We keep hearing from small factories and hospital stores that their people spend half the day pushing cage carts. I'd like a driverless indoor tug for our catalogue, about 100 a year. It pulls carts of up to 1,000 kg at 5 km/h and carries another 120 kg, spread out, on a deck with room for a 500 x 400 mm load. Floors are dry and indoors, with slopes of 2 degrees with a cart and 5 without, and door tracks 10 mm high. It has to last an 8 hour shift of mixed running and charge from a plug within 8 hours.

Aisles go down to 800 mm, so stay under 750 wide. Keep it under 1 m long with its coupling, for the goods lifts, and under 650 high so that loading the deck is easy. It must weigh less than 250 kg. The carts have a drawbar eye up to 25 mm wide, cross-drilled for a 12 mm pin, 150 mm above the floor. Coupling is by hand without tools, the drawbar must swing 70 degrees each way, and the hitch must take a 3 kN jerk. These things run among people, so we'll have it assessed to ISO 3691-4. If it dies in a corridor, someone has to be able to push it aside.

It's a middle-priced product: cost counts, but not ahead of safety or uptime. We're a sheet-metal and machine shop. At this volume there is no money for steel moulds or press tools, and two people assemble everything, so wear parts should come off without stripping the machine.

The designer's answer:

**What the tyres must do**

The worst steady pull is a full cart and a full deck on 2 degrees. I allow 220 kg for the tug, so 1,340 kg moves. With a rolling resistance of 0.02, that takes 1,340 x 9.81 x (0.02 + 0.035) = 720 N. With an empty deck it is 660 N, and a start at 0.2 m/s2 adds 240 N.

Grip is harder to find than power. About 70 per cent of the weight rests on the driven wheels by estimate, or 1,510 N. At a friction of 0.6 that gives 900 N. The cart pulls 150 mm above the floor over a wheelbase of 412 mm, which presses the rear down and raises the limit to about 1,160 N. A light sheet frame and a 120 kg tug would grip with only 630 N and spin when it starts on the slope. So the frame is heavy plate, placed low, and there is no separate ballast.

**Two driven wheels at the rear**

A single steered driving wheel is simpler, but carrying half the weight it grips with 0.6 x 1,080 = 650 N, and from the nose it loses load as the cart pulls. Two driven rear wheels, 590 mm apart, use the pull and steer by their difference in speed.

Two casters carry the nose. Fixed to the frame, they could lift a drive wheel on uneven ground. They sit instead on a beam that rocks 3.7 degrees each way on a 20 mm pin. A 10 mm track under one caster and the opposite drive wheel needs 1.5 + 1.0 degrees. The foot of a 5 degree ramp, crossed at 45 degrees, twists the beam by up to 5 x 0.71 = 3.6 degrees, so it would strike stops set at 3.

**Fitting drives and battery between the wheels**

The side plates stand 420 mm apart. Motors in line with the axles, with brake and encoder, take 2 x 180 = 360 mm before any reducer, and push the battery up. Right-angle reducers let the motors lie along the frame. That leaves 224 mm between the brakes' levers for a battery 210 mm wide. Its middle is 104 mm ahead of the axle, so three quarters of its 28 kg rest on the driven wheels.

Each motor gives 2.4 N m. Through 20:1 at 90 per cent that is 43 N m at the wheel, or 860 N for the pair on 200 mm wheels, against 720 N. The peak is 86 N m, within the reducer's 100. At 5 km/h the wheel turns at 133 rpm and the motor at 2,650, of its 3,000.

The reducer carries no wheel load. Each axle runs in two 6206 bearings in a turned housing on the side plate. With deck load, cart pull and peak torque a wheel sees about 1.7 kN, 30 mm outside the outer bearing. With 32 mm between bearings the outer one carries 1.7 x 62/32 = 3.3 kN. A sideways skid of 0.9 kN at the tyre adds 0.9 x 100/32 = 2.8 kN, and the sum is a third of its 19.5 kN rating.

**The hitch**

A pivot on the axle line would steer best, but a drawbar would meet the wheel housings' rear corners at about 56 degrees. The pivot therefore stands 147 mm behind the axle, past the housings, and swings 80 degrees. A sideways pull of 700 N then turns the tug with 103 N m, and the wheels can answer with 2 x 430 x 0.295 = 254 N m.

The knuckle is 25 mm C45 plate with a jaw 27 mm wide and a 12 mm ball lock pin. A 3 kN jerk at full swing puts 3 x 110/60 = 5.5 kN on a rubber buffer rated for 13.

**Frame, deck and skin**

Floor and rear member are 25 mm mild steel, and the side plates 12 mm. They are laser cut, set by tabs and a jig, and welded. The wheel seats are bored after welding, so that distortion doesn't reach the axles.

The deck load runs through ribs, rails and four 25 mm posts into two inner frames bolted to the side plates. The deck is folded 2 mm stainless. If the whole 1,180 N sat on one cross rib, the box that it forms with the deck would see about 50 MPa.

The skirt and wheel housings, at bumping height, are folded 3 mm steel. The shell above has a tucked chin and scooped flanks that a thermoforming tool can't release, so it is rotationally moulded nylon, which needs only a cheap tool. Nylon may grow by 1 per cent, or 4.9 mm from the front pilot pin to the rear posts, so the posts stand in slots 5 mm longer than they are wide. Small housings are printed in nylon powder. The face is hot-bent acrylic.

**Seeing people and stopping**

Two laser scanners look out of the front corners, and a third stands sunk in the tail bar and scans under the hitch. A foam bumper backs them up. Scanners and stop buttons trigger a braking ramp of 0.5 m/s2, which stops the train from full speed in 1.39²/(2 x 0.5) = 1.9 m on the level. What it rolls while scanner and controller respond comes on top, and is to be worked out with the final scanners.

Downhill the cart pushes, and with an empty deck grip falls to about 740 N. The same ramp on 2 degrees would then need 1,220 x (0.5 + 0.15) = 790 N. There the tug keeps to 0.7 m/s and brakes at 0.1 m/s2, which takes 2.5 m.

The spring brakes could hold 2 x 4 x 20/0.1 = 1,600 N, but the tyres slip at about 740 N. The slope asks 460 N. A handle on the rear panel lifts both through cables, so that a dead tug can be pushed.

**Power and wiring**

The battery holds 51.2 V x 60 Ah = 3.1 kWh. An average of 300 W uses 2.4 kWh in a shift. One 24 V converter feeds only the safety controller, which supplies brakes, contactors and scanners. A second feeds the I/O board with computer, lamp and fan, so a fault on its 24 V side can't take the brakes' supply.

The isolator's leads run in clips on the right uprights and the charging lead on the left. Signal cables climb through saddles on the upper tray. Plugs are coded. The deck's lead unplugs at the rear panel.

**Assembly and service**

The welded frame takes casters and hitch, then drives, hubs, battery and inner frames. Rear panel, nose and top plate follow, then two electronics trays that are wired on the bench. The posts go in, the shell drops over them, and rails and deck close the top. Wheels and their housings come last. Two people can do it with a hoist for the frame, whose floor alone weighs 38 kg; the heaviest piece after it is the battery. A housing comes off with four screws, and then the wheel with one nut.

**Check against the brief**

- 1,000 kg on 2 degrees: met by calculation on dry floors, 720 N of 860. A wet floor is outside the rating.
- 5 degrees without a cart: met, 360 N of 860 with a full deck.
- 5 km/h: met on the level; missed down a slope with a cart, where it keeps to 0.7 m/s. Is that enough? From 5 km/h the same braking would take 9.7 m.
- 120 kg on the deck: met when spread, with at most 50 MPa in a cross rib of the steel's 205. The same load on one edge is to be tested.
- Load of 500 x 400 mm: met, the deck is 590 x 500.
- 10 mm door tracks: met by calculation without a cart. With a full deck the casters need a push of 0.75 x 1,100 = 830 N, and then each drive wheel about 49 N m, both within the peak torque. The tyres grip with 0.6 x 2,230 = 1,340 N for the first, and the second asks a friction of 0.48 of their 0.6. With a cart it is missed from rest: half the cart on 200 mm wheels asks 0.48 x 4,900 = 2,350 N, and with an empty deck the tyres slip at about 1,160 N. Crossing with a run-up is to be tested. May ramp strips be laid along both sides of the tracks?
- Size: met, 680 wide, 861 long with the coupling and 547 high.
- Mass under 250 kg: 220 allowed for, to be weighed.
- 8 hour shift: to be tested. Full tow without a pause needs 370 W at the tyres alone and would not last.
- Charging within 8 hours: met with a 20 A charger, which stands apart from the tug: about 3 hours plus the taper.
- Drawbar eye, height and toolless pin: met, with a 27 mm jaw at 150 mm.
- Swing of 70 degrees: met, 80.
- 3 kN jerk: the buffers hold it by calculation; the whole hitch is to be tested by a pull.
- ISO 3691-4: missed so far, and to be assessed once that is cured. The docking button is out of sight of the jaw, and the scanners named so far carry no safety rating. Safety-rated ones must replace all three; they are larger and dearer, so the nose's gap and the tail bar must be reworked, and the room under the hitch is still to be checked. An 800 mm aisle leaves 60 mm on each side, where the standard looks for 0.5 m, so such aisles must be marked as hazard zones and their speed worked out. Can people be kept out while the tug passes?
- Pushing a dead tug: the brakes release, but the gears' drag is to be tested.
- Wear parts without stripping the machine: met for wheels and casters, which unscrew from outside and from below. Missed for the battery, which lifts out only with deck, rails, shell, posts, upper tray and strap off. Everything above it must lift off as one piece, which would bare the fuses too; where that parts and unplugs is to be worked out.
- 100 a year without moulds or press tools in steel: met.
- Cost: not costed; to be done before release, with the safety-rated scanners.

Two of the misses touch daily work. The fuses are reached only with deck, rails and shell taken off one by one, until these lift off as one piece. While docking, the operator holds a button at the nose, 0.8 m from the coupling. Deck and load can hide a hand in the jaw from there, so the button must move to where its user sees the jaw from beside the tug, out of its path, with a second for the other hand. Their places and their lead are to be worked out, and so is a scanner field that lets their user stand there.

The model that follows has none of these changes yet. The scanners, the docking buttons and the battery's way out hold up its release.

design.py (build123d, millimetres) builds the pieces and their assembly, and ends with product, the parts list, where each made piece names the folder of its shop programs. Its other words: bodies: what moves as one, the first standing still; joins: how the copies of a body hold; joints: a tree, each at 0 in the pose drawn; stops: copies that meet at the end of a range; couples: gears, screws, belts and cables; rolls: how it runs on the floor; cables: drawn only; order: each copy with the way it comes from, and how far; show: about six seconds of the product at work; along: threaded on before the wire is fixed; carries: the load of its use; yearly: how many are made in a year; spec: the ratings, loads, sizes and flows of such a product; drives: what moves each axis; tools: tool points with their payload. Part 1 of 4:

FILE: design.py
"""Autonomous tug for 1,000 kg: two driven rear wheels, two casters on a rocking beam, a swivel hitch and a load deck.
The nose points to -y and the left side to +x; the origin is on the floor under the middle of the deck."""
import functools
import itertools
import math

from build123d import *


# Axes
WIDTH, HEIGHT = 680, 547
WHEEL_D, WHEEL_W, TRACK, AXLE_Y = 200, 60, 590, 160
AXLE_Z = WHEEL_D / 2
RATIO, WHEEL_RATED, WHEEL_PEAK = 20, 43, 86  # N m at the wheel
CASTER_X, CASTER_Y, CASTER_D, CASTER_H, CASTER_TRAIL = 185, -290, 100, 128, 38
CASTER_PLATE, CASTER_HOLES = (100, 85, 3), (80, 60)
ROCK_Z, ROCK = 100, 3.7
HITCH_Y, HITCH_Z, SWING = 307, 150, 80  # behind the wheel housings, so that a drawbar clears them

# Screws and fits; threads in metal get threadlocker unless their nut locks
PITCH = {3: 0.5, 4: 0.7, 5: 0.8, 6: 1, 8: 1.25, 10: 1.5, 12: 1.75}
CLEAR = {3: 3.4, 4: 4.5, 5: 5.5, 6: 6.6, 8: 9, 10: 11, 12: 13.5}
FINE = 1.5  # pitch of the fine threads on posts and bezel
SLIP, TAB_PLAY, FIT_UP, LEAD_IN, CENTRE_HOLE = 0.04, 0.6, 0.2, 1, 4  # FIT_UP: the gap at each end of a piece that is welded between two others
EDGE_BREAK = 0.3  # brushed onto the cut edges of what a hand meets
SHEET, THIN, PLATE, SLAB, HEAVY = 3, 2, 12, 10, 25  # stock thicknesses; a bend's inner radius is one thickness

# Welded frame
FLOOR_Z, FRAME_BOTTOM, FRAME_FRONT, FRAME_REAR, FRAME_X, FRAME_TOP, FRAME_LOW = 25, 38, -190, 210, 210, 217, 160
FLOOR_TOP, SIDE_X, REAR_FACE = FLOOR_Z + HEAVY, FRAME_X + PLATE, FRAME_REAR + HEAVY
SEAT_X = FRAME_X + PLATE / 2
TONGUE_X, TONGUE_Y, OUTRIGGER, FRAME_STEP = 75, -378, (76, 50, PLATE), -88
OUTRIGGER_Y, OUTRIGGER_HOLE, HOUSING_TAB_Y = FRAME_FRONT + OUTRIGGER[1] / 2, 62, 22
FRONT_TAB, REAR_TAB = (85, 125), (160, 200)
TAIL_BAR, TAIL_SEAT, TAIL_SLOT, TAIL_SLOT_Y = (412, 70, 50), (54, 30), (49, 18), 28.5  # the rear scanner's seat: wide, high; the slot for its lead, from the rear member
DRAINS, DRAIN_D = ((190, -160), (190, 190)), 10
CABLE_WAY, FRAME_GROMMET = (-140, 100), (30, 26, 34)
TRAY_SCREWS_Y, STRAP_SCREWS_Y, HOUSING_SCREW_Y, HOUSING_SCREWS_Z = (-165, -110), (24, 46), 280, (80, 185)
UPRIGHTS_Y, FOOT_HOLES, FOOT_SCREWS_Z, PANEL_SCREWS_X, PANEL_SCREWS_Y = (-20, 150), (-20, 20), 188, (-130, 0, 130), 217
FOOT_SCREWS = [(y + dy, FOOT_SCREWS_Z) for y in UPRIGHTS_Y for dy in FOOT_HOLES]
RESISTOR, RESISTOR_BODY, RESISTOR_AT, RESISTOR_HOLES = (165, 60, 3), (135, 60, 30), (-28, 104), (150, 40)  # on the side plates, which take their heat

# Wheel drive, measured outward from the side plate's outer face
PILOT_D, PILOT_L, HUB_FLANGE_D, HUB_FLANGE_T, HUB_D, HUB_L, HUB_THROAT, HUB_PCD = 72, 6, 120, 14, 76, 57, 56, 100
HUB_ANGLES, REDUCER_ANGLES = (15, 165, 195, 345), (45, 135, 225, 315)
BEARING_D, BEARING_OD, BEARING_W, BEARING_Z, SPACER_L = 30, 62, 16, 3, 16  # 6206
BEARING_SEAT, BEARING_BORE = 30.01, 61.99  # k6 and M7
BEARING_END = BEARING_Z + 2 * BEARING_W + SPACER_L
INNER_SPACER, OUTER_SPACER, SPACER_COLLAR = (30.2, 37), (55, 61.8), (54, 10)
BORE_CLIP, AXLE_CLIP, PIN_CLIP = (65, 2, 2.15), (28.6, 1.5, 1.6), (19, 1.2, 1.3)  # DIN 472 and 471: groove, ring, groove width
AXLE_TAIL, AXLE_STEP, AXLE_END, STUB_D, COLLAR_D, COLLAR_L, WHEEL_HUB_L, NUT_D, NUT_PITCH = -105, -3, 109, 25, 37, 10, 32, 20, 1
WHEEL_SEAT = BEARING_END + COLLAR_L
WHEEL_END = WHEEL_SEAT + WHEEL_HUB_L
KEY_W, KEY_H, KEY_DEEP, KEYWAY_W = 8, 7, 4, 7.97  # DIN 6885, tight (P9) in the axle
AXLE_KEYS = ((STUB_D, -60, 50), (BEARING_D, WHEEL_SEAT + 15.5, 25))  # shaft, middle, length
REDUCER_W, REDUCER_L, REDUCER_NECK, INPUT_Z = 92, 95, 88, -50
MOTOR_FLANGE, MOTOR_PILOT, MOTOR_PCD, MOTOR_SHAFT, MOTOR_L, BRAKE_L, ENCODER_L = 86, 80, 100, 19, 117, 36.3, 27  # a straight key passes the brake to the flange's screws
BRAKE_D, LEVER_Z, LEVER_ARM, LEVER_TURN, LEVER_PIN, ABUTMENT_Z, RELEASE_TURN = 87, -MOTOR_L - 20, 60, 8, 6, -100, 90  # the brakes' hand release
MOTOR_X, RIM_D = FRAME_X + INPUT_Z, 170

# Caster beam and hitch
PIN_D, PIN_SLIP, BUSH_OD, BUSH_L, BUSH_T = 20, 0.06, 23, 11.5, 1.5  # hard chrome takes 0.02 of the pins' play
BEAM_W, EAR_OUT, LUG_IN, LUG_X, LUG_SHOULDER, EAR_TAB = 100, 30, 32, 64, 109.3, 30
BEAM_PIN_L, KEEPER_DEEP, KEEPER_SCREWS = 98, 3, ((-18, -18), (18, -18))
BEAM_PIN_Y, KEEPER_Y = CASTER_Y - 52, CASTER_Y - LUG_IN - PLATE
ROCK_STOP, ROCK_STOP_X, SWING_STOP, SWING_STOP_X = (15, 15, 5), 50, (50, 40, 10), 60  # buffers: across, high, stud
HITCH_PLATE, HITCH_BOLTS, HITCH_GAP, HITCH_LUG_R, HITCH_TAB = (190, 110), 80, 29, 24, 30
HITCH_FACE, DOWEL, DOWELS = REAR_FACE + PLATE, (8, 20), ((75, 40), (-75, 40))
KNUCKLE_R, KNUCKLE_HIP, KNUCKLE_NECK, KNUCKLE_W, KNUCKLE_L, KNUCKLE_EYE, EYE_BORE = 20, 80, 92, 59.4, 127, 110, 12.1
JAW_W, JAW_ROOT, COUPLING_D, COUPLING_GRIP, COUPLING_SHOULDER, COUPLING_HANDLE, COUPLING_TRAVEL = 27, 78, 12, 60, 3, (50, 19, 18), 4  # ball lock pin 12 x 60
HITCH_PIN_HEAD, HITCH_GRIP, HITCH_PIN_L = (28, 5), HITCH_GAP + 2 * PLATE + 0.6, 59

# Battery
BATTERY, BATTERY_Y, BATTERY_TRAY, BATTERY_PAD, BATTERY_SCREWS = (210, 286, 276), 56, (219, 295, 40), (190, 270, 10), (-100, 100)
BATTERY_Z = FLOOR_TOP + SHEET + BATTERY_PAD[2]
STRAP_W, STRAP_KNEE, STRAP_X, STRAP_Y, STRAP_PAD, STRAP_PAD_X, PAD_SQUEEZE = 44, 201, 112, sum(STRAP_SCREWS_Y) / 2, (60, 44, 12), 72, 3
STRAP_Z = BATTERY_Z + BATTERY[2] + STRAP_PAD[2] - PAD_SQUEEZE

# Deck and posts
DECK, DECK_RIM = (500, 590), 42
POST_X, POSTS_Y, POST_D = 185, (-47, 177), 25
POST_THREAD, POST_STUDS, POST_FLATS = 16, (22, 19), (22, 10, 24)  # flats: across, from, to
RAIL, RAIL_Y, KNOB_Y = (40, 440, 10), 20, 18
RAIL_Z = HEIGHT - DECK_RIM
RIB_W, RIB_L, RIB_H, RIB_HOLE, CROSS_RIB_W, CROSS_RIB_H, CROSS_RIBS_Y = 50, 585, 30, 29, 40, 22, (-170, 0, 170)
POD, POD_X, POD_Z, POD_WALL, BUTTON_PITCH = (150, 44, 70), -127, 524, 3, 43
POD_SCREWS, POD_LAND, MIC_AT = [(s * BUTTON_PITCH / 2, y) for s in (-1, 1) for y in (-11, 11)], 6, (BUTTON_PITCH / 2, 35)
POD_BOSS, SPANNER_WAY, STOP_TRAVEL, BUTTON_TRAVEL = 11, 37, 4, 2  # the way takes a 25 mm socket to the buttons' nuts

# Inner frame, trays and rear panel
TUBE, TUBE_WALL, FOOT, FOOT_Z, TOP_BAR, TRAY_Z = 30, 2, (60, 40), 170, (30, 296, 20), 375
INNER_Y, POST_Z, UPRIGHT_L = sum(POSTS_Y) / 2, TRAY_Z + SHEET, TRAY_Z - TOP_BAR[2] - FOOT_Z
TRAY, TRAY_LIP, TRAY_BAR_SCREWS = (400, 306), 26, 30
TRAY_FRONT, RISERS_X, RISERS_Z, CLIP_LIFT = -92, (-78, 92), -14, 6  # saddles on the tray's lip, clips on the uprights
POWER_TRAY, POWER_TRAY_Y, POWER_TRAY_SCREWS = (456, 190), -190, ((-82, -278), (82, -278))
RIM_CLIP_X = -35  # grips the pod's lead where it leaves the deck
GROMMET, DECK_GROMMET, MOTOR_GROMMET, NOSE_GROMMET = (25, 22, 28), (12, 9, 15), (MOTOR_X, -152), (195, CABLE_WAY[0])
BOARD, BOARD_AT, BOARD_HOLES, BOARD_LIFT = (130, 90, 1.6), (92, -35), (120, 80), 12
PANEL_W, PANEL_Y, PANEL_TOP = 400, 257, 434
ISOLATOR_AT, FAN_AT, SPEAKER_AT, CHARGE_AT, RELEASE_AT, AERIAL_AT = (-85, 295), (-70, 382), (92, 394), (88, 262), (85, 322), (36, 398)
REAR_STOP_AT, PANEL_GROMMET_AT, DECK_SOCKET_AT, DOCKING_AT = (0, 352), (-110, 241), (-8, 404), (-26, 318)
DOCKING_HOLE, DOCKING_NOTCH, DOCKING_DEEP, DOCKING_TURN = 22.3, (3.2, 12.95), 45, 90  # 22 mm control, IEC 60947-5-1
REAR_SCANNER_Y, TAIL_RUN_Z = 279, 88  # it scans 90 above the floor, under the hitch and behind the housings; its lead runs under the hitch plate
TAIL_CLIPS = ((0, 66), (PANEL_GROMMET_AT[0], 116), (PANEL_GROMMET_AT[0], 160))
FAN_W, FAN_HOLES, FAN_BORE, FAN_HUB, FAN_DEEP, GRILLE_SLOTS, GRILLE_SLOT = 80, 71.5, 76.4, 35, 25, 8, 6
DECK_THREAD, DECK_FLAT, DECK_SOCKET_ENDS, PLUG_THREAD, PLUG_ARM = 16, 7, (-9, 10), 12, (30, 18)  # M12 connector, IEC 61076-2-101; arm: long, high
SPEAKER_HOLES, SPEAKER_GRILLE, ISOLATOR_HOLES, ROTARY, ROTARY_BOSS, RELEASE_SPAN, FITTING_FLANGE = 42, 44, 44, (56, 30), 10, 50, 4

# Base: skirt, scanner gap, top plate and wheel housings; outlines are the left half, from the rear forward
SKIRT_Z, LEDGE_Z, TOP_Z = 45, 100, FRAME_LOW + SHEET
SKIRT_LINE, SKIRT_R = ((303, -88), (333, -357), (293, -397)), 24
BUMPER_LINE, BUMPER_R, BUMPER_EDGE = ((337, -356), (337, -385), (295, -427)), 27, 6
COLLAR_LINE = ((292, -88), (314, -282), (218, -378))
LEDGE_LINE = ((268, -88), (268, -322), (222, -368), (80, -368), (70, -350))  # clear of a swivelling caster while the beam presses its stops
TOP_LINE, TOP_SEAM = ((297, -92), (335, -355), (292, -398)), 1
TOP_WINDOW = (209, -268)
NOSE_SPACERS, NOSE_SPACER_D = ((55, -362), (SIDE_X + OUTRIGGER_HOLE, OUTRIGGER_Y)), 20
SADDLES, SADDLE, SADDLE_HOLE = ((295, -230), (295, -275)), (23, 40), 6
SCANNER_AT, SCANNER_TURN, SCANNER, SCANNER_HEAD, SCANNER_SCREWS = (292, -358), 45, (50, 18), (46, 34), 18
STANDOFFS = ((243, -367), (302, -309))  # seen from the scanner they stand before the collar, outside its field
PROW_FOOT, PROW_HEAD, PROW_SCREWS = (130, 72, -401), (110, 60, -391), ((-36, 126), (36, 126))  # half width at the collar and in front, and its front
BUMPER_RAIL, BUMPER_Z, BUMPER_SCREWS, BUMPER_LEAD, PLUG_HOLE = (560, 36, 6), 72, (-220, 0, 220), -250, 14
LAMP, LAMP_Y, LAMP_SCREWS = (300, 16, 10), -383, 140  # only its glow is seen
HOUSING_LOW, HOUSING_TOP, HOUSING_REAR, HOUSING_KNEE, HOUSING_FRONT, FLARE, FLARE_L = 47, 220, 298, 60, -18, 33, 74
HOUSING_TAB = (44, 68)  # under the rear outrigger: along the side, inward

# Shell; rotationally moulded, as its tucked chin and flank scoops can't leave a forming tool
SHELL_T, SHELL_FOOT, SHELL_STEP, SHELL_REAR, SHELL_RAMP, FOOT_R, REAR_R = 4, 167, 224, 264, (-24, 56), 7, 14
FACE_Y, FACE_Z, FACE_LEAN, CROWN_Z, ROOF_FALL, BROW_R = -331, 249, 26, 468, 2, 130
CHIN_Z, CHIN_TUCK, CHIN_R = 200, 30, 36
FLANK_X, FLANK_TAPER, FLANK_LEAN, SHOULDER_R = 257, 6, 1, 30
SCOOP, SCOOP_DEEP, SCOOP_RAMP = ((-160, 266), (300, 304), (300, 386), (-108, 408)), 6, 12
WINDOW_X, WINDOW_END, WINDOW_R, WINDOW_TILT = (204, 190), (-78, 463), 12, 35
SHELL_OPENING, SHELL_NOTCH, NOTCH_Z = ((213, PANEL_Y), (236, 50), (240, -300)), (250, 200), 426  # open to the rear wall, so that it passes the harness
# Nylon grows by up to 1 % from the pilot: the posts stand in slots, and the rear wall slides in soft grommets on two shoulder screws
POST_HOLE, POST_SLOT, SHELL_SCREW_AT, SHELL_SCREW, SHELL_GROMMET, SHELL_NUT = 31, 5, (150, 275), (6, 16), (16, 20, 2), (7.1, 10)  # grommet: hole, flange across, thick
MAGNETS = ((258, -225), (251, -125))  # hold the shell's front down, where no tool reaches
SHELL_PILOT_AT, SHELL_PILOT, SHELL_PILOT_HOLES = (0, -314), (6, 16), (6.5, 6.2)  # locates the shell and its sensors; holes in top plate and shell
PILOT_KNURL, PILOT_HEAD = 6.6, (9, 1)

# Face, in its own plane: x across, y up the slope from the window's sill, z outward
FACE_T, TAPE_T, FACE_W, FACE_BELOW, FACE_ROOF = 3, 1.1, 432, 12, 76
FACE_SINK = SHELL_T + TAPE_T
EYE_X, EYE_Y, EYE_D, LENS_Y = 78, 84, 122, 25
BEZEL_D, BEZEL_H, BEZEL_THREAD, BEZEL_L, CAMERA_THREAD = 42, 8, 25, 14, 16
SCREEN_D, SCREEN_T, SCREEN_SCREWS, BRACKET, BRACKET_BOSSES, EYE_UNIT_Y = 132, 8, 55, (356, 130), (330, 104), 92
NOSE_W, NOSE_WALL, NOSE_TIP, NOSE_TOP, NOSE_BACK, NOSE_LENSES, LIDAR_Y = 50, 2.5, (-287, 348), (-267, 462), -175, (60, 90), -222
NOSE_SCREW_Y, NOSE_SCREW_TURN, NOSE_CABLE_TURN, NOSE_CAMERA_SCREWS, NOSE_CAMERA_SEAT, LIDAR_SCREWS = 134, 43, 17, (48, 102), 9, 14

# Plugs (pin, grip across, grip long) and boxed units (size, sockets); upper case marks a power socket
SIGNAL_PLUG, POWER_PLUG, PLUG_DEEP, SOCKET_H, LEDGE = (9, 13, 12), (14, 19, 14), 7, 3, (24, 16)
COMPUTER = ((150, 100, 46), ("supply", "net", "shell", "board", "audio"))
NET_SWITCH = ((100, 64, 28), ("safety", "computer", "radio", "supply"))
RADIO = ((60, 64, 26), ("net", "aerial"))
AMPLIFIER = ((70, 64, 26), ("audio", "speaker", "microphone"))
SAFETY = ((170, 100, 40), ("right scanner", "bumper", "right stop", "right brake", "coil 1", "coil 2", "left brake", "left stop", "left scanner"),
          ("RAIL", "pod", "docking", "rear scanner", "rear stop", "release", "pilot", "net", "board"))
DRIVER = ((124, 100, 40), ("MOTOR", "encoder", "bus", "stop", "RESISTOR", "SUPPLY"))
CONVERTER = ((130, 60, 34), ("OUT", "IN"))
PRECHARGE = ((76, 40, 26), ("in", "out", "coil"))
EYE_UNIT = ((76, 100, 22), ("lidar", "depth", "link", "camera"))
# Each kind of plug has its keyway at an angle of its own among those of its size, and enters only these sockets; "Plug" serves all others
PLUG_KINDS = {"Plug": (150, ()), "Net plug": (190, ("net", "computer", "safety", "radio")), "USB plug": (230, ("shell", "audio", "lidar", "depth", "link", "camera")),
              "Aerial plug": (270, ("aerial",)), "Encoder plug": (310, ("encoder",)), "Brake plug": (350, ("brake", "left brake", "right brake")), "Precharge plug": (30, ("in", "out")),
              "Power plug": (150, ("OUT", "RAIL")), "Supply plug": (190, ("IN", "SUPPLY")), "Plus plug": (230, ("PLUS",)), "Minus plug": (270, ("MINUS",)),
              "Charge plug": (310, ("CHARGE",)), "Motor plug": (350, ("POWER", "MOTOR")), "Resistor plug": (30, ("RESISTOR",))}
BOARD_PLUGS = {"supply": (-52, -18), "computer": (-52, 0), "switch": (-52, 18), "safety": (-34, 36), "link": (-10, 36), "fan": (36, 36),
               "right bus": (-34, -36), "battery": (-21, -36), "precharge": (-10, -36), "left bus": (14, -36), "lamp": (36, -36)}

SIDES = (1, -1)  # left, right
UP = (Align.CENTER, Align.CENTER, Align.MIN)
DOWN = (Align.CENTER, Align.CENTER, Align.MAX)
CUT = Mode.SUBTRACT
X, Y, Z = Vector(1, 0, 0), Vector(0, 1, 0), Vector(0, 0, 1)


def sin(a):
    return math.sin(math.radians(a))


def cos(a):
    return math.cos(math.radians(a))


def tan(a):
    return math.tan(math.radians(a))


def at(point, way=Z, across=None):
    """A place whose z points that way."""
    return Location(Plane(point, x_dir=across or (Y if abs(Vector(way).X) > 0.9 else X), z_dir=way))


def both(points):
    """Points of the left half and their mirror images, as one run."""
    return [*points, *[(-x, y) for x, y in points[::-1]]]


def grid(dx, dy, x=0, y=0):
    return [(x + i * dx / 2, y + j * dy / 2) for i in SIDES for j in SIDES]


def ring(across, angles):
    return [(across / 2 * cos(a), across / 2 * sin(a)) for a in angles]


def corners(sketch, *points):
    return [sketch.vertices().sort_by_distance((*p, 0))[0] for p in points]


def holes(d, places):
    with Locations(*places):
        Hole(d / 2)


def led_in(d, places):
    """Through holes with a lead-in at each place."""
    with Locations(*places):
        CounterSinkHole(d / 2, (d + LEAD_IN) / 2, counter_sink_angle=90)


def tapped(size, depth, places):
    """Blind tapped holes down from each place, drilled three pitches deeper."""
    core, deep = (size - PITCH[size]) / 2, depth + 3 * PITCH[size]
    with Locations(*places):
        Cylinder(size / 2, depth, align=DOWN, mode=CUT)
        Cylinder(core, deep, align=DOWN, mode=CUT)
        with Locations((0, 0, -deep)):
            Cone(0, core, core / tan(59), align=DOWN, mode=CUT)


def bent(plane, points, t, r):
    """The section of a bent sheet: points are the corners of one face, and the metal lies to the left of their run."""
    p = [Vector(*q) for q in points]
    left = [Z.cross(b - a).normalized() for a, b in zip(p, p[1:])]
    other = [q + (m + n) * (t / (1 + m.dot(n))) for q, m, n in zip(p, [left[0], *left], [*left, left[-1]])]
    with BuildSketch(plane) as section:
        Polygon(*[(q.X, q.Y) for q in p + other[::-1]], align=None)
        for k in range(1, len(p) - 1):
            outer, inner = (p[k], other[k]) if left[k - 1].cross(left[k]).Z > 0 else (other[k], p[k])
            fillet(corners(section, (inner.X, inner.Y)), r)
            fillet(corners(section, (outer.X, outer.Y)), r + t)
    return section.sketch


def flange(a, b, t, angle, outline):
    """Bends a flange up from the edge a-b of a sheet that lies on z = 0, left of that edge. outline: along the edge from a, and up from the bend."""
    a, b = Vector(*a), Vector(*b)
    way = (b - a).normalized()
    hinge, out = Axis(a + Z * 2 * t, -way), way.cross(Z)
    revolve(Face(Wire.make_polygon([a, b, b + Z * t, a + Z * t])), hinge, angle)
    leg = Face(Wire.make_polygon([a + way * u + out * v for u, v in outline])).rotate(hinge, angle)
    extrude(leg, t, dir=Z.rotate(hinge, angle))


def break_edges(piece, size, shortest=26):
    """Breaks a sheet's outline on both faces; a size of 0 leaves the blank as it is cut. Screw holes and reliefs are brushed too, but drawn square"""
    normals = {}
    for face in piece.faces():
        for edge in face.outer_wire().edges().filter_by(lambda e: e.length > shortest):
            normals.setdefault(edge, []).append(face.normal_at(edge @ 0.5))
    if size:
        chamfer([edge for edge, n in normals.items() if len(n) == 2 and abs(n[0].dot(n[1])) < 0.1], size)


def turned(profile):
    """Revolves a profile of (diameter, z) about z."""
    with BuildSketch(Plane.XZ, mode=Mode.PRIVATE) as section:
        Polygon(*[(d / 2, z) for d, z in profile], align=None)
    revolve(section.sketch, Axis.Z)


# ---------------------------------------------------------------- welded frame

LUGS_Y = [CASTER_Y - s * (LUG_IN + PLATE / 2) for s in SIDES]
EARS_Y = [CASTER_Y - s * (EAR_OUT - PLATE / 2) for s in SIDES]
FLOOR_TAPS = both(NOSE_SPACERS[:1]) + [(0, BATTERY_Y + y) for y in BATTERY_SCREWS]
RESISTOR_SCREWS = grid(*RESISTOR_HOLES, *RESISTOR_AT)
SCANNER_HOLES = [(k * SCANNER_SCREWS, k * SCANNER_SCREWS) for k in SIDES]
TAIL_SCREWS = [(x, REAR_SCANNER_Y - REAR_FACE + y) for x, y in SCANNER_HOLES]


def make_floor(edge=EDGE_BREAK):
    """Carries the battery, closes the drives' bays from below, and reaches forward as the tongue that holds the caster beam."""
    line = [(TONGUE_X, TONGUE_Y), (TONGUE_X, FRAME_FRONT), (FRAME_X - FIT_UP, FRAME_FRONT), (FRAME_X - FIT_UP, FRAME_REAR)]
    with BuildPart() as floor:
        with BuildSketch() as plan:
            Polygon(*both(line), align=None)
            fillet(corners(plan, *both(line[:2])), 14)
        extrude(amount=HEAVY)
        break_edges(floor, edge, shortest=0)  # its upright corners too
        tapped(8, 16, [(*p, HEAVY) for p in FLOOR_TAPS])
        led_in(DRAIN_D, [at((*p, 0), -Z) for p in both(DRAINS)])
    return floor.part


def make_outrigger():
    """From the side plate's outer face; the front pair carries the nose, the rear pair the wheel housings' fronts."""
    with BuildPart() as bar:
        Box(*OUTRIGGER, align=(Align.MIN, Align.CENTER, Align.MIN))
        holes(8, [(OUTRIGGER_HOLE, 0)])
    return bar.part


def make_left_side_plate(edge=EDGE_BREAK):
    """Drawn in the side view, outer face up: x is the robot's y, y its height."""
    rear = HOUSING_REAR - SHEET
    with BuildPart() as side:
        with BuildSketch():
            Polygon((FRAME_FRONT, FRAME_BOTTOM), (rear, FRAME_BOTTOM), (rear, FRAME_TOP), (FRAME_STEP, FRAME_TOP), (FRAME_STEP, FRAME_LOW), (FRAME_FRONT, FRAME_LOW), align=None)
            with Locations((FRAME_FRONT, sum(FRONT_TAB) / 2)):
                Rectangle(2 * SLAB + TAB_PLAY, FRONT_TAB[1] - FRONT_TAB[0] + TAB_PLAY, mode=CUT)
            with Locations((FRAME_REAR + HEAVY / 2, sum(REAR_TAB) / 2)):
                Rectangle(HEAVY + TAB_PLAY, REAR_TAB[1] - REAR_TAB[0] + TAB_PLAY, mode=CUT)
        extrude(amount=PLATE)
        led_in(PILOT_D, [(AXLE_Y, AXLE_Z, PLATE), at((AXLE_Y, AXLE_Z, 0), -Z)])
        holes(4, RESISTOR_SCREWS)
        holes(FRAME_GROMMET[0], [CABLE_WAY])
        holes(10, [(AXLE_Y + y, AXLE_Z + z) for y, z in ring(HUB_PCD, HUB_ANGLES)])
        holes(CLEAR[8], [(AXLE_Y + y, AXLE_Z + z) for y, z in ring(HUB_PCD, REDUCER_ANGLES)])
        with Locations(*[(*p, PLATE) for p in FOOT_SCREWS]):
            CounterSinkHole(CLEAR[8] / 2, 9, counter_sink_angle=90)
        tapped(6, 12, [at((y, FRAME_LOW, PLATE / 2), Y) for y in TRAY_SCREWS_Y] + [at((y, FRAME_TOP, PLATE / 2), Y) for y in (*STRAP_SCREWS_Y, HOUSING_SCREW_Y)]
               + [at((rear, z, PLATE / 2), X) for z in HOUSING_SCREWS_Z])
        break_edges(side, edge)
    return side.part


def make_right_side_plate(edge=EDGE_BREAK):
    with BuildPart() as side:
        mirror(make_left_side_plate(edge), Plane.YZ)
    return side.part


def cross_member(low, high, tab):
    with BuildSketch(mode=Mode.PRIVATE) as outline:
        Polygon(*both([(FRAME_X, low), (FRAME_X, tab[0]), (SIDE_X - 1, tab[0]), (SIDE_X - 1, tab[1]), (FRAME_X, tab[1]), (FRAME_X, high)]), align=None)
    return outline.sketch


def make_front_member():
    """Shuts the drives' bays against what the casters throw up."""
    with BuildPart() as member:
        extrude(cross_member(FLOOR_TOP, FRAME_LOW, FRONT_TAB), SLAB)
    return member.part


def make_rear_member():
    """Outer face up."""
    with BuildPart() as member:
        extrude(cross_member(FRAME_BOTTOM, FRAME_TOP, REAR_TAB), HEAVY)
        holes(12, grid(HITCH_BOLTS, HITCH_BOLTS, 0, HITCH_Z))
        holes(DOWEL[0], [(x, HITCH_Z + z) for x, z in DOWELS])
        tapped(6, 12, [at((x, FRAME_TOP, PANEL_SCREWS_Y - FRAME_REAR), Y) for x in PANEL_SCREWS_X])
    return member.part


def make_tail_bar():
    """From the middle of its lower edge at the rear member. It fends off a cart that runs up, and the rear scanner stands sunk in it."""
    with BuildPart() as bar:
        Box(*TAIL_BAR, align=(Align.CENTER, Align.MIN, Align.MIN))
        with Locations((0, 0, TAIL_SEAT[1])):
            Box(TAIL_SEAT[0], *TAIL_BAR[1:], align=(Align.CENTER, Align.MIN, Align.MIN), mode=CUT)
        chamfer(bar.edges() - bar.edges().filter_by(Axis.Y).group_by(Axis.Z)[1], EDGE_BREAK)  # all but the seat's roots
        with BuildSketch():
            with Locations((0, TAIL_SLOT_Y)):
                SlotOverall(*TAIL_SLOT, rotation=90)
        extrude(amount=TAIL_SEAT[1], mode=CUT)
        chamfer(bar.edges(Select.LAST).filter_by(Plane.XY), EDGE_BREAK)  # both mouths, which the lead passes
        with Locations(*[at((*p, 0), -Z) for p in TAIL_SCREWS]):
            CounterSinkHole(CLEAR[4] / 2, 4.5, counter_sink_angle=90)
    return bar.part


def make_pivot_lug():
    """About the pin's axis."""
    foot, shoulder = FLOOR_TOP - ROCK_Z, LUG_SHOULDER - ROCK_Z
    with BuildPart() as lug:
        with BuildSketch() as outline:
            Polygon(*both([(LUG_X, foot), (LUG_X, shoulder)]), align=None)
            Circle(PIN_D + 2)
            fillet(corners(outline, *both([(LUG_X, shoulder)])), 4)
        extrude(amount=PLATE)
        led_in(PIN_D, [(0, 0, PLATE)])
        holes(6, KEEPER_SCREWS)
        tapped(ROCK_STOP[2], 10, [at((s * ROCK_STOP_X, shoulder, PLATE / 2), Y) for s in SIDES])
    return lug.part


# ---------------------------------------------------------------- wheel drive

def axle_profile():
    """The turned outline from the inner end to the threaded end, as (diameter, z)."""
    stub, seat, groove, c = STUB_D - SLIP, BEARING_D - SLIP, BEARING_Z - AXLE_CLIP[2], LEAD_IN
    return [(stub - 2 * c, AXLE_TAIL), (stub, AXLE_TAIL + c), (stub, AXLE_STEP), (BEARING_D - 2 * c, AXLE_STEP), (BEARING_SEAT, AXLE_STEP + c),
            (BEARING_SEAT, groove), (AXLE_CLIP[0], groove), (AXLE_CLIP[0], BEARING_Z), (BEARING_SEAT, BEARING_Z), (BEARING_SEAT, BEARING_END),
            (COLLAR_D - c, BEARING_END), (COLLAR_D, BEARING_END + c / 2), (COLLAR_D, WHEEL_SEAT - c / 2), (COLLAR_D - c, WHEEL_SEAT), (seat, WHEEL_SEAT),
            (seat, WHEEL_END - 2 * c), (seat - 2 * c, WHEEL_END - c), (NUT_D - 2, WHEEL_END - c), (NUT_D - 2, WHEEL_END + 2), (NUT_D, WHEEL_END + 2),
            (NUT_D, AXLE_END - c), (NUT_D - 2 * c, AXLE_END)]


def key_place(shaft, middle):
    return at((0, shaft / 2 - KEY_DEEP, middle), Y, Z)


def make_axle():
    with BuildPart() as axle:
        turned([(0, AXLE_TAIL + CENTRE_HOLE), (2 * CENTRE_HOLE * tan(30), AXLE_TAIL), *axle_profile(), (0, AXLE_END)])
        for shaft, middle, length in AXLE_KEYS:
            with BuildSketch(Plane(key_place(shaft, middle))):
                SlotOverall(length, KEYWAY_W)
            extrude(amount=KEY_H, mode=CUT)
    return axle.part


def make_bearing_housing():
    pilot, c, groove = PILOT_D - SLIP, LEAD_IN, BEARING_END + BORE_CLIP[2]
    with BuildPart() as housing:
        turned([(HUB_THROAT, -PILOT_L), (pilot - 2 * c, -PILOT_L), (pilot, c - PILOT_L), (pilot, 0), (HUB_FLANGE_D - 2 * c, 0), (HUB_FLANGE_D, c),
                (HUB_FLANGE_D, HUB_FLANGE_T - c), (HUB_FLANGE_D - 2 * c, HUB_FLANGE_T), (HUB_D, HUB_FLANGE_T), (HUB_D, HUB_L - c), (HUB_D - 2 * c, HUB_L),
                (BEARING_OD + 2 * c, HUB_L), (BEARING_BORE, HUB_L - c), (BEARING_BORE, groove), (BORE_CLIP[0], groove), (BORE_CLIP[0], BEARING_END),
                (BEARING_BORE, BEARING_END), (BEARING_BORE, BEARING_Z), (HUB_THROAT, BEARING_Z)])
        holes(CLEAR[10], [(z, y) for y, z in ring(HUB_PCD, HUB_ANGLES)])
        holes(CLEAR[8], ring(HUB_PCD, REDUCER_ANGLES))
    return housing.part


def sleeve(bore, outside, length, edge=0.5):
    with BuildPart() as part:
        Cylinder(outside / 2, length, align=UP)
        chamfer(part.edges().filter_by(GeomType.CIRCLE), edge)
        Hole(bore / 2)
    return part.part


def inner_spacer_end():
    """From the mouth of the bore round one end to the collar, as (diameter, distance from the end)."""
    (bore, outside), step = INNER_SPACER, (SPACER_L - SPACER_COLLAR[1]) / 2
    return [(bore, LEAD_IN), (bore + 2 * LEAD_IN, 0), (outside - 0.6, 0), (outside, 0.3), (outside, step), (SPACER_COLLAR[0] - 1, step), (SPACER_COLLAR[0], step + 0.5)]


def make_inner_spacer():
    """Its collar keeps it in the middle of the outer spacer until the axle enters."""
    with BuildPart() as spacer:
        turned([*inner_spacer_end(), *[(d, SPACER_L - z) for d, z in inner_spacer_end()[::-1]]])
    return spacer.part


def make_outer_spacer():
    return sleeve(*OUTER_SPACER, SPACER_L)


def make_bearing_inner():
    with BuildPart() as inner:
        turned([(BEARING_D + 2, 0), (40, 0), (40, BEARING_W), (BEARING_D + 2, BEARING_W), (BEARING_D, BEARING_W - 1), (BEARING_D, 1)])
    return inner.part


def make_bearing_outer():
    # balls, cage and seals are one band with the ring
    with BuildPart() as outer:
        turned([(40.1, 0.5), (52, 0.5), (52, 0), (BEARING_OD - 2, 0), (BEARING_OD, 1), (BEARING_OD, BEARING_W - 1), (BEARING_OD - 2, BEARING_W),
                (52, BEARING_W), (52, BEARING_W - 0.5), (40.1, BEARING_W - 0.5)])
    return outer.part


def circlip(groove, t, band):
    """band: its width outward from the groove's floor, negative in a bore."""
    r = groove / 2
    with BuildPart() as clip:
        with BuildSketch():
            Circle(max(r, r + band))
            Circle(min(r, r + band), mode=CUT)
            Rectangle(groove / 8, groove, align=(Align.CENTER, Align.MAX), mode=CUT)
            with Locations(*ring(groove + band, (254, 286))):
                Circle(abs(band) / 4, mode=CUT)
        extrude(amount=t)
    return clip.part


def key(length):
    with BuildPart() as part:
        with BuildSketch():
            SlotOverall(length, KEY_W)
        extrude(amount=KEY_H)
    return part.part


def keyed_bore(d, key_w, reach):
    Hole(d / 2)
    Box(key_w, reach, 400, align=(Align.CENTER, Align.MIN, Align.CENTER), mode=CUT)


def make_wheel_centre():
    """About the middle of the tread; dished, so that the bearing housing runs inside the rim."""
    half, seat = WHEEL_W / 2, SIDE_X + WHEEL_SEAT - TRACK / 2
    with BuildPart() as centre:
        turned([(0, seat), (58, seat), (62, -2), (146, -2), (152, -half), (RIM_D, -half), (RIM_D, half), (152, half), (146, 8), (62, 8),
                (58, seat + WHEEL_HUB_L), (0, seat + WHEEL_HUB_L)])
        holes(26, ring(106, range(0, 360, 60)))
        keyed_bore(BEARING_D, KEY_W, BEARING_D / 2 + 3.3)
    return centre.part


def make_wheel_tread():
    with BuildPart() as tread:
        Cylinder(WHEEL_D / 2, WHEEL_W)
        fillet(tread.edges().filter_by(GeomType.CIRCLE), 6)
        Hole(RIM_D / 2)
    return tread.part


def make_wheel_nut():
    with BuildPart() as nut:
        turned([(NUT_D, 0), (32, 0), (32, 6), (27, 9.6), (NUT_D, 9.6)])
        with PolarLocations(16, 4):
            Box(4, 4, 30, mode=CUT)
    return nut.part


MOTOR_HOLES = ring(MOTOR_PCD, REDUCER_ANGLES)


def make_reducer_case():
    """From its mounting face; the input faces -y."""
    mouth = at((0, -REDUCER_NECK, INPUT_Z), -Y)
    with BuildPart() as case:
        Box(REDUCER_W, REDUCER_W, REDUCER_L, align=DOWN)
        fillet(case.edges().filter_by(Axis.Z), 8)
        with BuildSketch(Plane(mouth)):
            RectangleRounded(MOTOR_FLANGE, MOTOR_FLANGE, 6)
        extrude(amount=-50)
        Cylinder((PILOT_D - SLIP) / 2, 4, align=UP)
        chamfer(case.faces().sort_by(Axis.Z)[-1].edges(), LEAD_IN)
        with Locations((0, 0, -14)):
            Cylinder(41, REDUCER_L - 28, align=DOWN, mode=CUT)  # oil room
        Hole(20.05)
        with Locations(*ring(HUB_PCD, REDUCER_ANGLES)):
            Cylinder(4, 16, align=DOWN, mode=CUT)
        with Locations(mouth):
            Cylinder(MOTOR_PILOT / 2 + 0.02, 4, align=DOWN, mode=CUT)
            Cylinder(16.05, 39, align=DOWN, mode=CUT)
            Cylinder(9, 55, align=DOWN, mode=CUT)
            with Locations(*MOTOR_HOLES):
                Cylinder(3, 14, align=DOWN, mode=CUT)
    return case.part


def make_reducer_output():
    """Hollow shaft and crown wheel."""
    with BuildPart() as output:
        turned([(0, -REDUCER_L), (40, -REDUCER_L), (40, 14.2 - REDUCER_L), (46, 14.2 - REDUCER_L), (46, -76), (40, -76), (40, INPUT_Z + 5), (48, INPUT_Z + 5),
                (76, INPUT_Z + 7.5), (76, -28), (46, -26), (46, -14.2), (40, -14.2), (40, 4), (0, 4)])
        keyed_bore(STUB_D, KEY_W, STUB_D / 2 + 3.3)
    return output.part


def make_reducer_input():
    """Coupling and pinion, from the motor's flange."""
    with BuildPart() as pinion:
        turned([(MOTOR_SHAFT, 5), (32, 5), (32, 38.8), (14, 38.8), (14, 50), (9, 64), (0, 64), (0, 36), (MOTOR_SHAFT, 36)])
        with Locations((0, 0, 5)):
            Box(6, MOTOR_SHAFT / 2 + 2.8, 31, align=(Align.CENTER, Align.MIN, Align.MIN), mode=CUT)
    return pinion.part


def make_motor_case():
    """From the flange's face; the shaft points to +z."""
    with BuildPart() as case:
        with BuildSketch():
            RectangleRounded(MOTOR_FLANGE, MOTOR_FLANGE, 6)
        extrude(amount=-10)
        holes(CLEAR[6], MOTOR_HOLES)
        with BuildSketch():
            RegularPolygon(38, 8, major_radius=False, rotation=22.5)
        extrude(amount=-MOTOR_L)
        Cylinder(MOTOR_PILOT / 2, 3, align=UP)
        with Locations((0, -LEVER_ARM - 7, ABUTMENT_Z)):  # seats the sheath of the release cable
            Box(14, LEVER_ARM - 30, 6, align=(Align.CENTER, Align.MIN, Align.CENTER))
        holes(5.2, [(0, -LEVER_ARM)])
        with Locations((0, 0, -14)):
            Cylinder(34, MOTOR_L - 26, align=DOWN, mode=CUT)
        Hole(10.05)
    return case.part


def make_motor_stator():
    with BuildPart() as stator:
        turned([(42, -18), (62, -18), (62, -28), (68, -28), (68, 25 - MOTOR_L), (62, 25 - MOTOR_L), (62, 15 - MOTOR_L), (42, 15 - MOTOR_L)])
    return stator.part


def make_motor_rotor():
    """Shaft with key, magnets, brake disc and code disc."""
    disc, code = -MOTOR_L - 6, -MOTOR_L - BRAKE_L - 6
    with BuildPart() as rotor:
        turned([(0, 35), (MOTOR_SHAFT - 2, 35), (MOTOR_SHAFT, 34), (MOTOR_SHAFT, 4), (20, 4), (20, -14.2), (26, -14.2), (26, -28), (41, -28), (41, 25 - MOTOR_L), (26, 25 - MOTOR_L),
                (26, 12.2 - MOTOR_L), (20, 12.2 - MOTOR_L), (20, disc), (60, disc), (60, disc - 4), (14, disc - 4), (14, code), (44, code), (44, code - 1), (0, code - 1)])
        with BuildSketch(Plane(at((0, 6, 20), Y, Z))):
            SlotOverall(25, 6)
        extrude(amount=6)
    return rotor.part


def make_motor_brake():
    with BuildPart() as brake:
        turned([(64, 0), (BRAKE_D, 0), (BRAKE_D, -BRAKE_L), (16, -BRAKE_L), (16, -10.3), (64, -10.3)])
        with Locations(*[at((s * BRAKE_D / 2, 0, LEVER_Z + MOTOR_L), X * s) for s in SIDES]):
            Cylinder(LEVER_PIN / 2 + 0.05, 5, align=DOWN, mode=CUT)
    return brake.part


def make_brake_lever():
    """The stirrup that lifts the brake's armature against its springs; from its pivots, with its stem toward -y."""
    inside = BRAKE_D + 3
    with BuildPart() as lever:
        with BuildSketch():
            RectangleRounded(inside + 6, inside + 6, 11)
            RectangleRounded(inside, inside, 8, mode=CUT)
            with Locations((0, LEVER_PIN)):
                Rectangle(2 * inside, inside, align=(Align.CENTER, Align.MIN), mode=CUT)
        extrude(amount=5, both=True)
        with Locations((0, -inside / 2 - 1, 0)):
            Box(12, LEVER_ARM + 5 - inside / 2, 4, align=(Align.CENTER, Align.MAX, Align.CENTER))
        with Locations(*[at((s * inside / 2, 0, 0), X * s) for s in SIDES]):
            Cylinder(LEVER_PIN / 2, 6, align=DOWN)
    return lever.part


def kind_of(name):
    return next((kind for kind, (_, names) in PLUG_KINDS.items() if name in names), "Plug")


def socket(name, place):
    """A raised socket, keyed by a flat and coded by a rib."""
    pin, grip, _ = POWER_PLUG if name.isupper() else SIGNAL_PLUG
    with Locations(place):
        Cylinder(grip / 2 + 0.5, SOCKET_H, align=UP)
    extrude(place * Pos(0, 0, SOCKET_H) * plug_section(pin, kind_of(name)), -PLUG_DEEP, mode=CUT)


def plug_section(pin, kind):
    with BuildSketch(mode=Mode.PRIVATE) as section:
        Circle(pin / 2)
        with Locations((0, pin - 1)):
            Rectangle(pin, pin, mode=CUT)
        with PolarLocations(pin / 2, 1, PLUG_KINDS[kind][0]):
            Rectangle(3, 1.5, mode=CUT)
    return section.sketch


@functools.cache
def plug(kind, size):
    pin, grip, length = size
    with BuildPart() as part:
        turned([(0, 0), (grip, 0), (grip, length * 0.6), (grip * 0.7, length), (0, length)])
        extrude(plug_section(pin, kind), 0.5 - PLUG_DEEP)
    return part.part


MOTOR_SOCKETS = {name: at((*p, -ENCODER_L), -Z) for name, p in (("POWER", (0, 17)), ("encoder", (11, -15)), ("brake", (-11, -15)))}


def make_motor_encoder():
    with BuildPart() as cap:
        turned([(62, 0), (70, 0), (70, 3 - ENCODER_L), (64, -ENCODER_L), (0, -ENCODER_L), (0, -16), (30, -16), (30, -8), (62, -8)])
        for name, place in MOTOR_SOCKETS.items():
            socket(name, place)
    return cap.part


# ---------------------------------------------------------------- caster beam and hitch

CASTER_BOLTS = [p for s in SIDES for p in grid(*CASTER_HOLES, s * CASTER_X)]
CASTER_AXLE = (0, CASTER_TRAIL, CASTER_D / 2 - CASTER_H)


def make_caster_beam():
    with BuildPart() as beam:
        with BuildSketch():
            RectangleRounded(2 * CASTER_X + CASTER_PLATE[0], BEAM_W, 12)
            with Locations(*[(0, y - CASTER_Y) for y in EARS_Y]):
                Rectangle(EAR_TAB + TAB_PLAY, PLATE + TAB_PLAY, mode=CUT)
        extrude(amount=PLATE)
        holes(8, CASTER_BOLTS)
    return beam.part


def make_beam_ear():
    top, r = CASTER_H - ROCK_Z, 24
    with BuildPart() as ear:
        with BuildSketch():
            Polygon(*both([(r, 0), (r, top), (EAR_TAB / 2, top), (EAR_TAB / 2, top + PLATE - 1)]), align=None)
            Circle(r)
        extrude(amount=PLATE)
        led_in(BUSH_OD, [(0, 0, PLATE)])
    return ear.part


def make_beam_pin():
    d = PIN_D - PIN_SLIP
    with BuildPart() as pin:
        Cylinder(d / 2, BEAM_PIN_L, align=UP)
        chamfer(pin.edges().filter_by(GeomType.CIRCLE), LEAD_IN)
        with Locations((0, 0, BEAM_PIN_L)):
            Cone(0, CENTRE_HOLE * tan(30), CENTRE_HOLE, align=DOWN, mode=CUT)
        with Locations((0, PIN_D / 2 - KEEPER_DEEP, KEEPER_Y - BEAM_PIN_Y + 0.1)):
            Box(PIN_D, PIN_D, SHEET + 0.2, align=(Align.CENTER, Align.MIN, Align.MAX), mode=CUT)  # slot for the keeper
    return pin.part


def make_keeper():
    with BuildPart() as keeper:
        with BuildSketch():
            with Locations((0, KEEPER_DEEP - PIN_D / 2 - 0.1)):
                RectangleRounded(58, 22, 3, align=(Align.CENTER, Align.MAX))
        extrude(amount=SHEET)
        holes(CLEAR[6], KEEPER_SCREWS)
    return keeper.part


def make_bush():
    with BuildPart() as bush:
        turned([(PIN_D, BUSH_T - BUSH_L), (BUSH_OD - 0.5, BUSH_T - BUSH_L), (BUSH_OD, BUSH_T - BUSH_L + 0.6), (BUSH_OD, 0), (30, 0), (30, BUSH_T), (PIN_D + 2, BUSH_T), (PIN_D, BUSH_T - 1)])
    return bush.part


def buffer(d, high, stud):
    with BuildPart() as part:
        Cylinder(d / 2, high, align=UP)
        Cylinder(stud / 2, max(stud, 8), align=DOWN)
    return part.part


def make_caster_plate():
    with BuildPart() as plate:
        with BuildSketch():
            RectangleRounded(*CASTER_PLATE[:2], 7.5)
        extrude(amount=-CASTER_PLATE[2])
        holes(CLEAR[8], grid(*CASTER_HOLES))
        turned([(0, -3), (46, -3), (59, -7.5), (12, -7.5), (12, -15.7), (18, -15.7), (12, -18.7), (0, -18.7)])  # upper race and king pin
    return plate.part


def make_caster_fork():
    with BuildPart() as fork:
        extrude(bent(Plane.XZ, [(24.5, -100), (24.5, -13), (-24.5, -13), (-24.5, -100)], 2.5, 3.5), 80, both=True)
        with BuildSketch(Plane.YZ):
            Polygon((-32, -13), (-32, -23), (CASTER_TRAIL - 9, CASTER_AXLE[2] - 12), (CASTER_TRAIL + 13, CASTER_AXLE[2] - 12), (CASTER_TRAIL + 13, CASTER_AXLE[2] + 4), (32, -13), align=None)
        extrude(amount=30, both=True, mode=Mode.INTERSECT)
        turned([(0, -13), (64, -13), (59, -7.7), (0, -7.7)])  # lower race
        Hole(6.1)
        with Locations(at(CASTER_AXLE, X)):
            Cylinder(5, 65)
        for s in SIDES:  # bolt head and nut
            with BuildSketch(Plane(at(Vector(CASTER_AXLE) + X * 24.5 * s, X * s))):
                RegularPolygon(8, 6, major_radius=False)
            extrude(amount=6.5)
    return fork.part


def make_caster_wheel():
    half = [(10.2, 21.8), (22, 21.8), (22, 6), (66, 6), (66, 15), (76, 16), (CASTER_D, 16)]
    with BuildPart() as wheel:
        turned([*half, *[(d, -z) for d, z in half[::-1]]])
        fillet(wheel.edges().filter_by(GeomType.CIRCLE).group_by(SortBy.RADIUS)[-1], 5)
    return wheel.part


def make_hitch_plate():
    with BuildPart() as plate:
        with BuildSketch():
            RectangleRounded(*HITCH_PLATE, 10)
            with Locations(*[(0, s * (HITCH_GAP + PLATE) / 2) for s in SIDES]):
                Rectangle(HITCH_TAB + TAB_PLAY, PLATE + TAB_PLAY, mode=CUT)
        extrude(amount=PLATE)
        holes(CLEAR[12], grid(HITCH_BOLTS, HITCH_BOLTS))
        holes(DOWEL[0] + 0.1, DOWELS)
        holes(SWING_STOP[2], [(s * SWING_STOP_X, 0) for s in SIDES])
    return plate.part

def make_hitch_lug():
    root = HITCH_FACE - HITCH_Y
    with BuildPart() as lug:
        with BuildSketch():
            Polygon(*both([(HITCH_TAB / 2, root - PLATE + 1), (HITCH_TAB / 2, root), (HITCH_LUG_R, root), (HITCH_LUG_R, 0)]), align=None)
            Circle(HITCH_LUG_R)
        extrude(amount=PLATE)
        led_in(PIN_D, [(0, 0, PLATE)])
    return lug.part


def make_knuckle():
    """Swings on the hitch pin, and its flanks land flat on the buffers. The jaw takes a drawbar's eye up to 25 wide, a shackle's bow or a strap's loop."""
    flare = 90 - SWING
    heel, hip = (KNUCKLE_R * cos(flare), -KNUCKLE_R * sin(flare)), (KNUCKLE_R / cos(flare) + KNUCKLE_HIP * tan(flare), KNUCKLE_HIP)
    with BuildPart() as knuckle:
        with BuildSketch() as outline:
            Circle(KNUCKLE_R)
            Polygon(*both([heel, hip, (KNUCKLE_W / 2, KNUCKLE_NECK), (KNUCKLE_W / 2, KNUCKLE_L)]), align=None)
            with Locations((0, JAW_ROOT)):
                RectangleRounded(JAW_W, KNUCKLE_L, 8, align=(Align.CENTER, Align.MIN), mode=CUT)
            fillet(corners(outline, *both([hip, (KNUCKLE_W / 2, KNUCKLE_NECK), (KNUCKLE_W / 2, KNUCKLE_L), (JAW_W / 2, KNUCKLE_L)])), 4)
        extrude(amount=HEAVY)
        led_in(BUSH_OD, [(0, 0, HEAVY), at((0, 0, 0), -Z)])
        led_in(EYE_BORE, [at((KNUCKLE_W / 2, KNUCKLE_EYE, HEAVY / 2), X)])
    return knuckle.part


def make_coupling_pin():
    """From its shoulder; two balls stand out beyond the grip."""
    ball, over, tip, shoulder = 4.6, 14.5, 11, 17
    with BuildPart() as pin:
        Cylinder(COUPLING_D / 2, COUPLING_GRIP + tip, align=DOWN)
        chamfer(pin.edges().sort_by(Axis.Z)[0], 0.15 * COUPLING_D)
        Cylinder(shoulder / 2, COUPLING_SHOULDER, align=UP)
        Cylinder(COUPLING_D / 2, COUPLING_SHOULDER + COUPLING_HANDLE[2] / 2, align=UP)
        with Locations(*[(s * (over - ball) / 2, 0, -COUPLING_GRIP - ball / 2) for s in SIDES]):
            Sphere(ball / 2)
    return pin.part


def make_coupling_handle():
    long, wide, high = COUPLING_HANDLE
    with BuildPart() as handle:
        with BuildSketch(Plane.XY.offset(COUPLING_SHOULDER)):
            SlotOverall(long, wide)
        extrude(amount=high)
        fillet(handle.edges().filter_by(Plane.XY), 1.5)
        Cylinder(COUPLING_D / 2, COUPLING_SHOULDER + high / 2, align=UP, mode=CUT)
        with Locations((0, 0, COUPLING_SHOULDER + high)):  # the button's pocket
            Cylinder(5.15, COUPLING_TRAVEL + 2.2, align=DOWN, mode=CUT)
    return handle.part


def make_coupling_button():
    with BuildPart() as button:
        with Locations((0, 0, COUPLING_SHOULDER + COUPLING_HANDLE[2] - 2)):
            Cylinder(5, COUPLING_TRAVEL + 3, align=UP)
        fillet(button.edges().sort_by(Axis.Z)[-1], 0.6)
    return button.part


def hitch_pin_profile():
    """From the head to the tip, with z = 0 under the head."""
    d, (head, high), c, groove = PIN_D - PIN_SLIP, HITCH_PIN_HEAD, LEAD_IN, HITCH_GRIP + PIN_CLIP[2]
    return [(head - 2 * c, -high), (head, c - high), (head, 0), (d, 0), (d, HITCH_GRIP), (PIN_CLIP[0], HITCH_GRIP), (PIN_CLIP[0], groove), (d, groove),
            (d, HITCH_PIN_L - c), (d - 2 * c, HITCH_PIN_L)]


def make_hitch_pin():
    with BuildPart() as pin:
        turned([(0, -HITCH_PIN_HEAD[1]), *hitch_pin_profile(), (0, HITCH_PIN_L)])
    return pin.part


# ---------------------------------------------------------------- battery

def pan(wide, long, high, t):
    """A sheet on z = 0 with four flanges that close at the corners; outside sizes."""
    x, y, ear = wide / 2 - 2 * t, long / 2 - 2 * t, t - 0.2
    Box(2 * x, 2 * y, t, align=UP)
    edge = [(-x, -y), (x, -y), (x, y), (-x, y), (-x, -y)]
    for a, b in zip(edge, edge[1:]):
        run, leg = math.dist(a, b), high - 2 * t
        flange(a, b, t, 90, [(-ear, 0), (run + ear, 0), (run + ear, leg), (-ear, leg)])


def make_battery_tray():
    with BuildPart() as tray:
        pan(*BATTERY_TRAY, SHEET)
        holes(CLEAR[8], [(0, y) for y in BATTERY_SCREWS])
    return tray.part


def make_battery_pad():
    with BuildPart() as pad:
        with BuildSketch():
            RectangleRounded(*BATTERY_PAD[:2], 10)
        extrude(amount=BATTERY_PAD[2])
        holes(20, [(0, y) for y in BATTERY_SCREWS])
    return pad.part


def make_strap_pad():
    with BuildPart() as pad:
        with BuildSketch():
            RectangleRounded(*STRAP_PAD[:2], 5)
        extrude(amount=STRAP_PAD[2])
    return pad.part


def make_battery_strap():
    top = STRAP_Z - FRAME_TOP
    with BuildPart() as strap:
        extrude(bent(Plane.XZ, both([(-SIDE_X - 1, 0), (-STRAP_KNEE, 0), (-STRAP_X, top)]), SHEET, SHEET), STRAP_W / 2, both=True)
        holes(CLEAR[6], [(s * SEAT_X, y - STRAP_Y) for s in SIDES for y in STRAP_SCREWS_Y])
    return strap.part


BATTERY_SOCKETS = {name: at((x, -BATTERY[1] / 2, CHARGE_AT[1] - BATTERY_Z), -Y) for name, x in (("PLUS", -40), ("MINUS", 10), ("data", 48), ("CHARGE", 80))}


def make_battery():
    with BuildPart() as battery:
        Box(*BATTERY, align=UP)
        fillet(battery.edges().filter_by(Axis.Z), 10)
        with BuildSketch(Plane.XY.offset(BATTERY[2] - 28)):  # the lid's seam
            Rectangle(400, 400)
            RectangleRounded(BATTERY[0] - 3, BATTERY[1] - 3, 8.5, mode=CUT)
        extrude(amount=2, mode=CUT)
        with Locations(*[(0, s * (BATTERY[1] / 2 - 28), BATTERY[2]) for s in SIDES]):  # hand holds
            Box(110, 26, 36, mode=CUT)
        for name, place in BATTERY_SOCKETS.items():
            socket(name, place)
    return battery.part


# ---------------------------------------------------------------- inner frame, posts and deck

def make_upright_foot():
    with BuildPart() as foot:
        Box(*FOOT, SLAB, align=(Align.CENTER, Align.MIN, Align.MIN))
        holes(8, [(y, FOOT_SCREWS_Z - FOOT_Z) for y in FOOT_HOLES])
    return foot.part


def make_upright():
    with BuildPart() as tube:
        with BuildSketch():
            RectangleRounded(TUBE, TUBE, 2 * TUBE_WALL)
            RectangleRounded(TUBE - 2 * TUBE_WALL, TUBE - 2 * TUBE_WALL, TUBE_WALL, mode=CUT)
        extrude(amount=UPRIGHT_L)
    return tube.part


def make_top_bar():
    with BuildPart() as bar:
        Box(*TOP_BAR, align=UP)
        holes(POST_THREAD, [(0, y - INNER_Y) for y in POSTS_Y])
        tapped(5, 12, [(0, s * TRAY_BAR_SCREWS, TOP_BAR[2]) for s in SIDES])
    return bar.part


def post_end(stud):
    """One end of a post from its tip to its shoulder, as (diameter, distance from the shoulder)."""
    root = POST_THREAD - 2.4
    return [(root, stud), (POST_THREAD, stud - 1.2), (POST_THREAD, 3), (root, 3), (root, 0), (POST_D - 1, 0), (POST_D, -0.5)]


def make_post():
    high = RAIL_Z - POST_Z
    with BuildPart() as post:
        turned([(0, -POST_STUDS[0]), *[(d, -z) for d, z in post_end(POST_STUDS[0])], *[(d, high + z) for d, z in post_end(POST_STUDS[1])[::-1]], (0, high + POST_STUDS[1])])
        with Locations(*[(0, s * (POST_FLATS[0] / 2 + 5), POST_FLATS[1]) for s in SIDES]):
            Box(POST_D, 10, POST_FLATS[2] - POST_FLATS[1], align=UP, mode=CUT)
    return post.part


def make_deck_socket():
    """From the panel's inner face; a flat on its thread sets the way that the angled plug points."""
    back, front = DECK_SOCKET_ENDS
    with BuildPart() as inlet:
        turned([(0, 1), (PLUG_THREAD, 1), (PLUG_THREAD, front), (DECK_THREAD, front), (DECK_THREAD, 0), (20, 0), (20, -3), (DECK_THREAD, -3), (DECK_THREAD, back), (0, back)])
        with Locations((0, DECK_FLAT)):
            Box(DECK_THREAD, 4, front, align=(Align.CENTER, Align.MIN, Align.MIN), mode=CUT)
    return inlet.part


def make_deck_plug():
    """From the socket's face; the lead leaves toward +y. Its coupling nut is one with the body"""
    with BuildPart() as angled:
        turned([(0, -8), (PLUG_THREAD, -8), (PLUG_THREAD, 0), (15, 0), (15, 8), (13, 8), (13, 25), (0, 25)])
        with Locations(at((0, 0, PLUG_ARM[1]), Y)):
            Cylinder(5.5, PLUG_ARM[0], align=UP)
    return angled.part


def make_rail():
    with BuildPart() as rail:
        Box(*RAIL, align=UP)
        holes(POST_THREAD + 0.5, [(0, y - RAIL_Y) for y in POSTS_Y])
        holes(CLEAR[8], [(0, KNOB_Y - RAIL_Y)])
    return rail.part


def make_deck(edge=EDGE_BREAK):
    """Lies on its top, as it is bent."""
    # the corner seams are welded shut and polished, but drawn as folded
    with BuildPart() as deck:
        pan(*DECK, DECK_RIM, THIN)
        for d, (x, z) in [(CLEAR[5], p) for p in POD_SCREWS] + [(DECK_GROMMET[0], (0, 0))]:
            with Locations(at((-POD_X - x, -DECK[1] / 2, HEIGHT - POD_Z - z), Y)):
                Cylinder(d / 2, 4 * THIN, mode=CUT)
        break_edges(deck, edge)
    return deck.part


def channel(wide, high, long, t):
    extrude(bent(Plane.XZ, both([(-wide / 2, high), (-wide / 2, 0)]), t, t), long / 2, both=True)


def make_deck_rib():
    """The posts' nuts enter its holes and locate the deck."""
    with BuildPart() as rib:
        channel(RIB_W, RIB_H, RIB_L, SHEET)
        with Locations(*[(0, s * RIB_L / 2, RIB_H) for s in SIDES]):  # clear of the deck's bends
            Box(RIB_W, 4, 4, rotation=(45, 0, 0), mode=CUT)
        holes(RIB_HOLE, [(0, y) for y in POSTS_Y])
        holes(8.7, [(0, KNOB_Y)])  # clinch nut M6
    return rib.part


def make_cross_rib():
    with BuildPart() as rib:
        channel(CROSS_RIB_W, CROSS_RIB_H, 2 * POST_X - RIB_W - 2 * FIT_UP, THIN)
    return rib.part
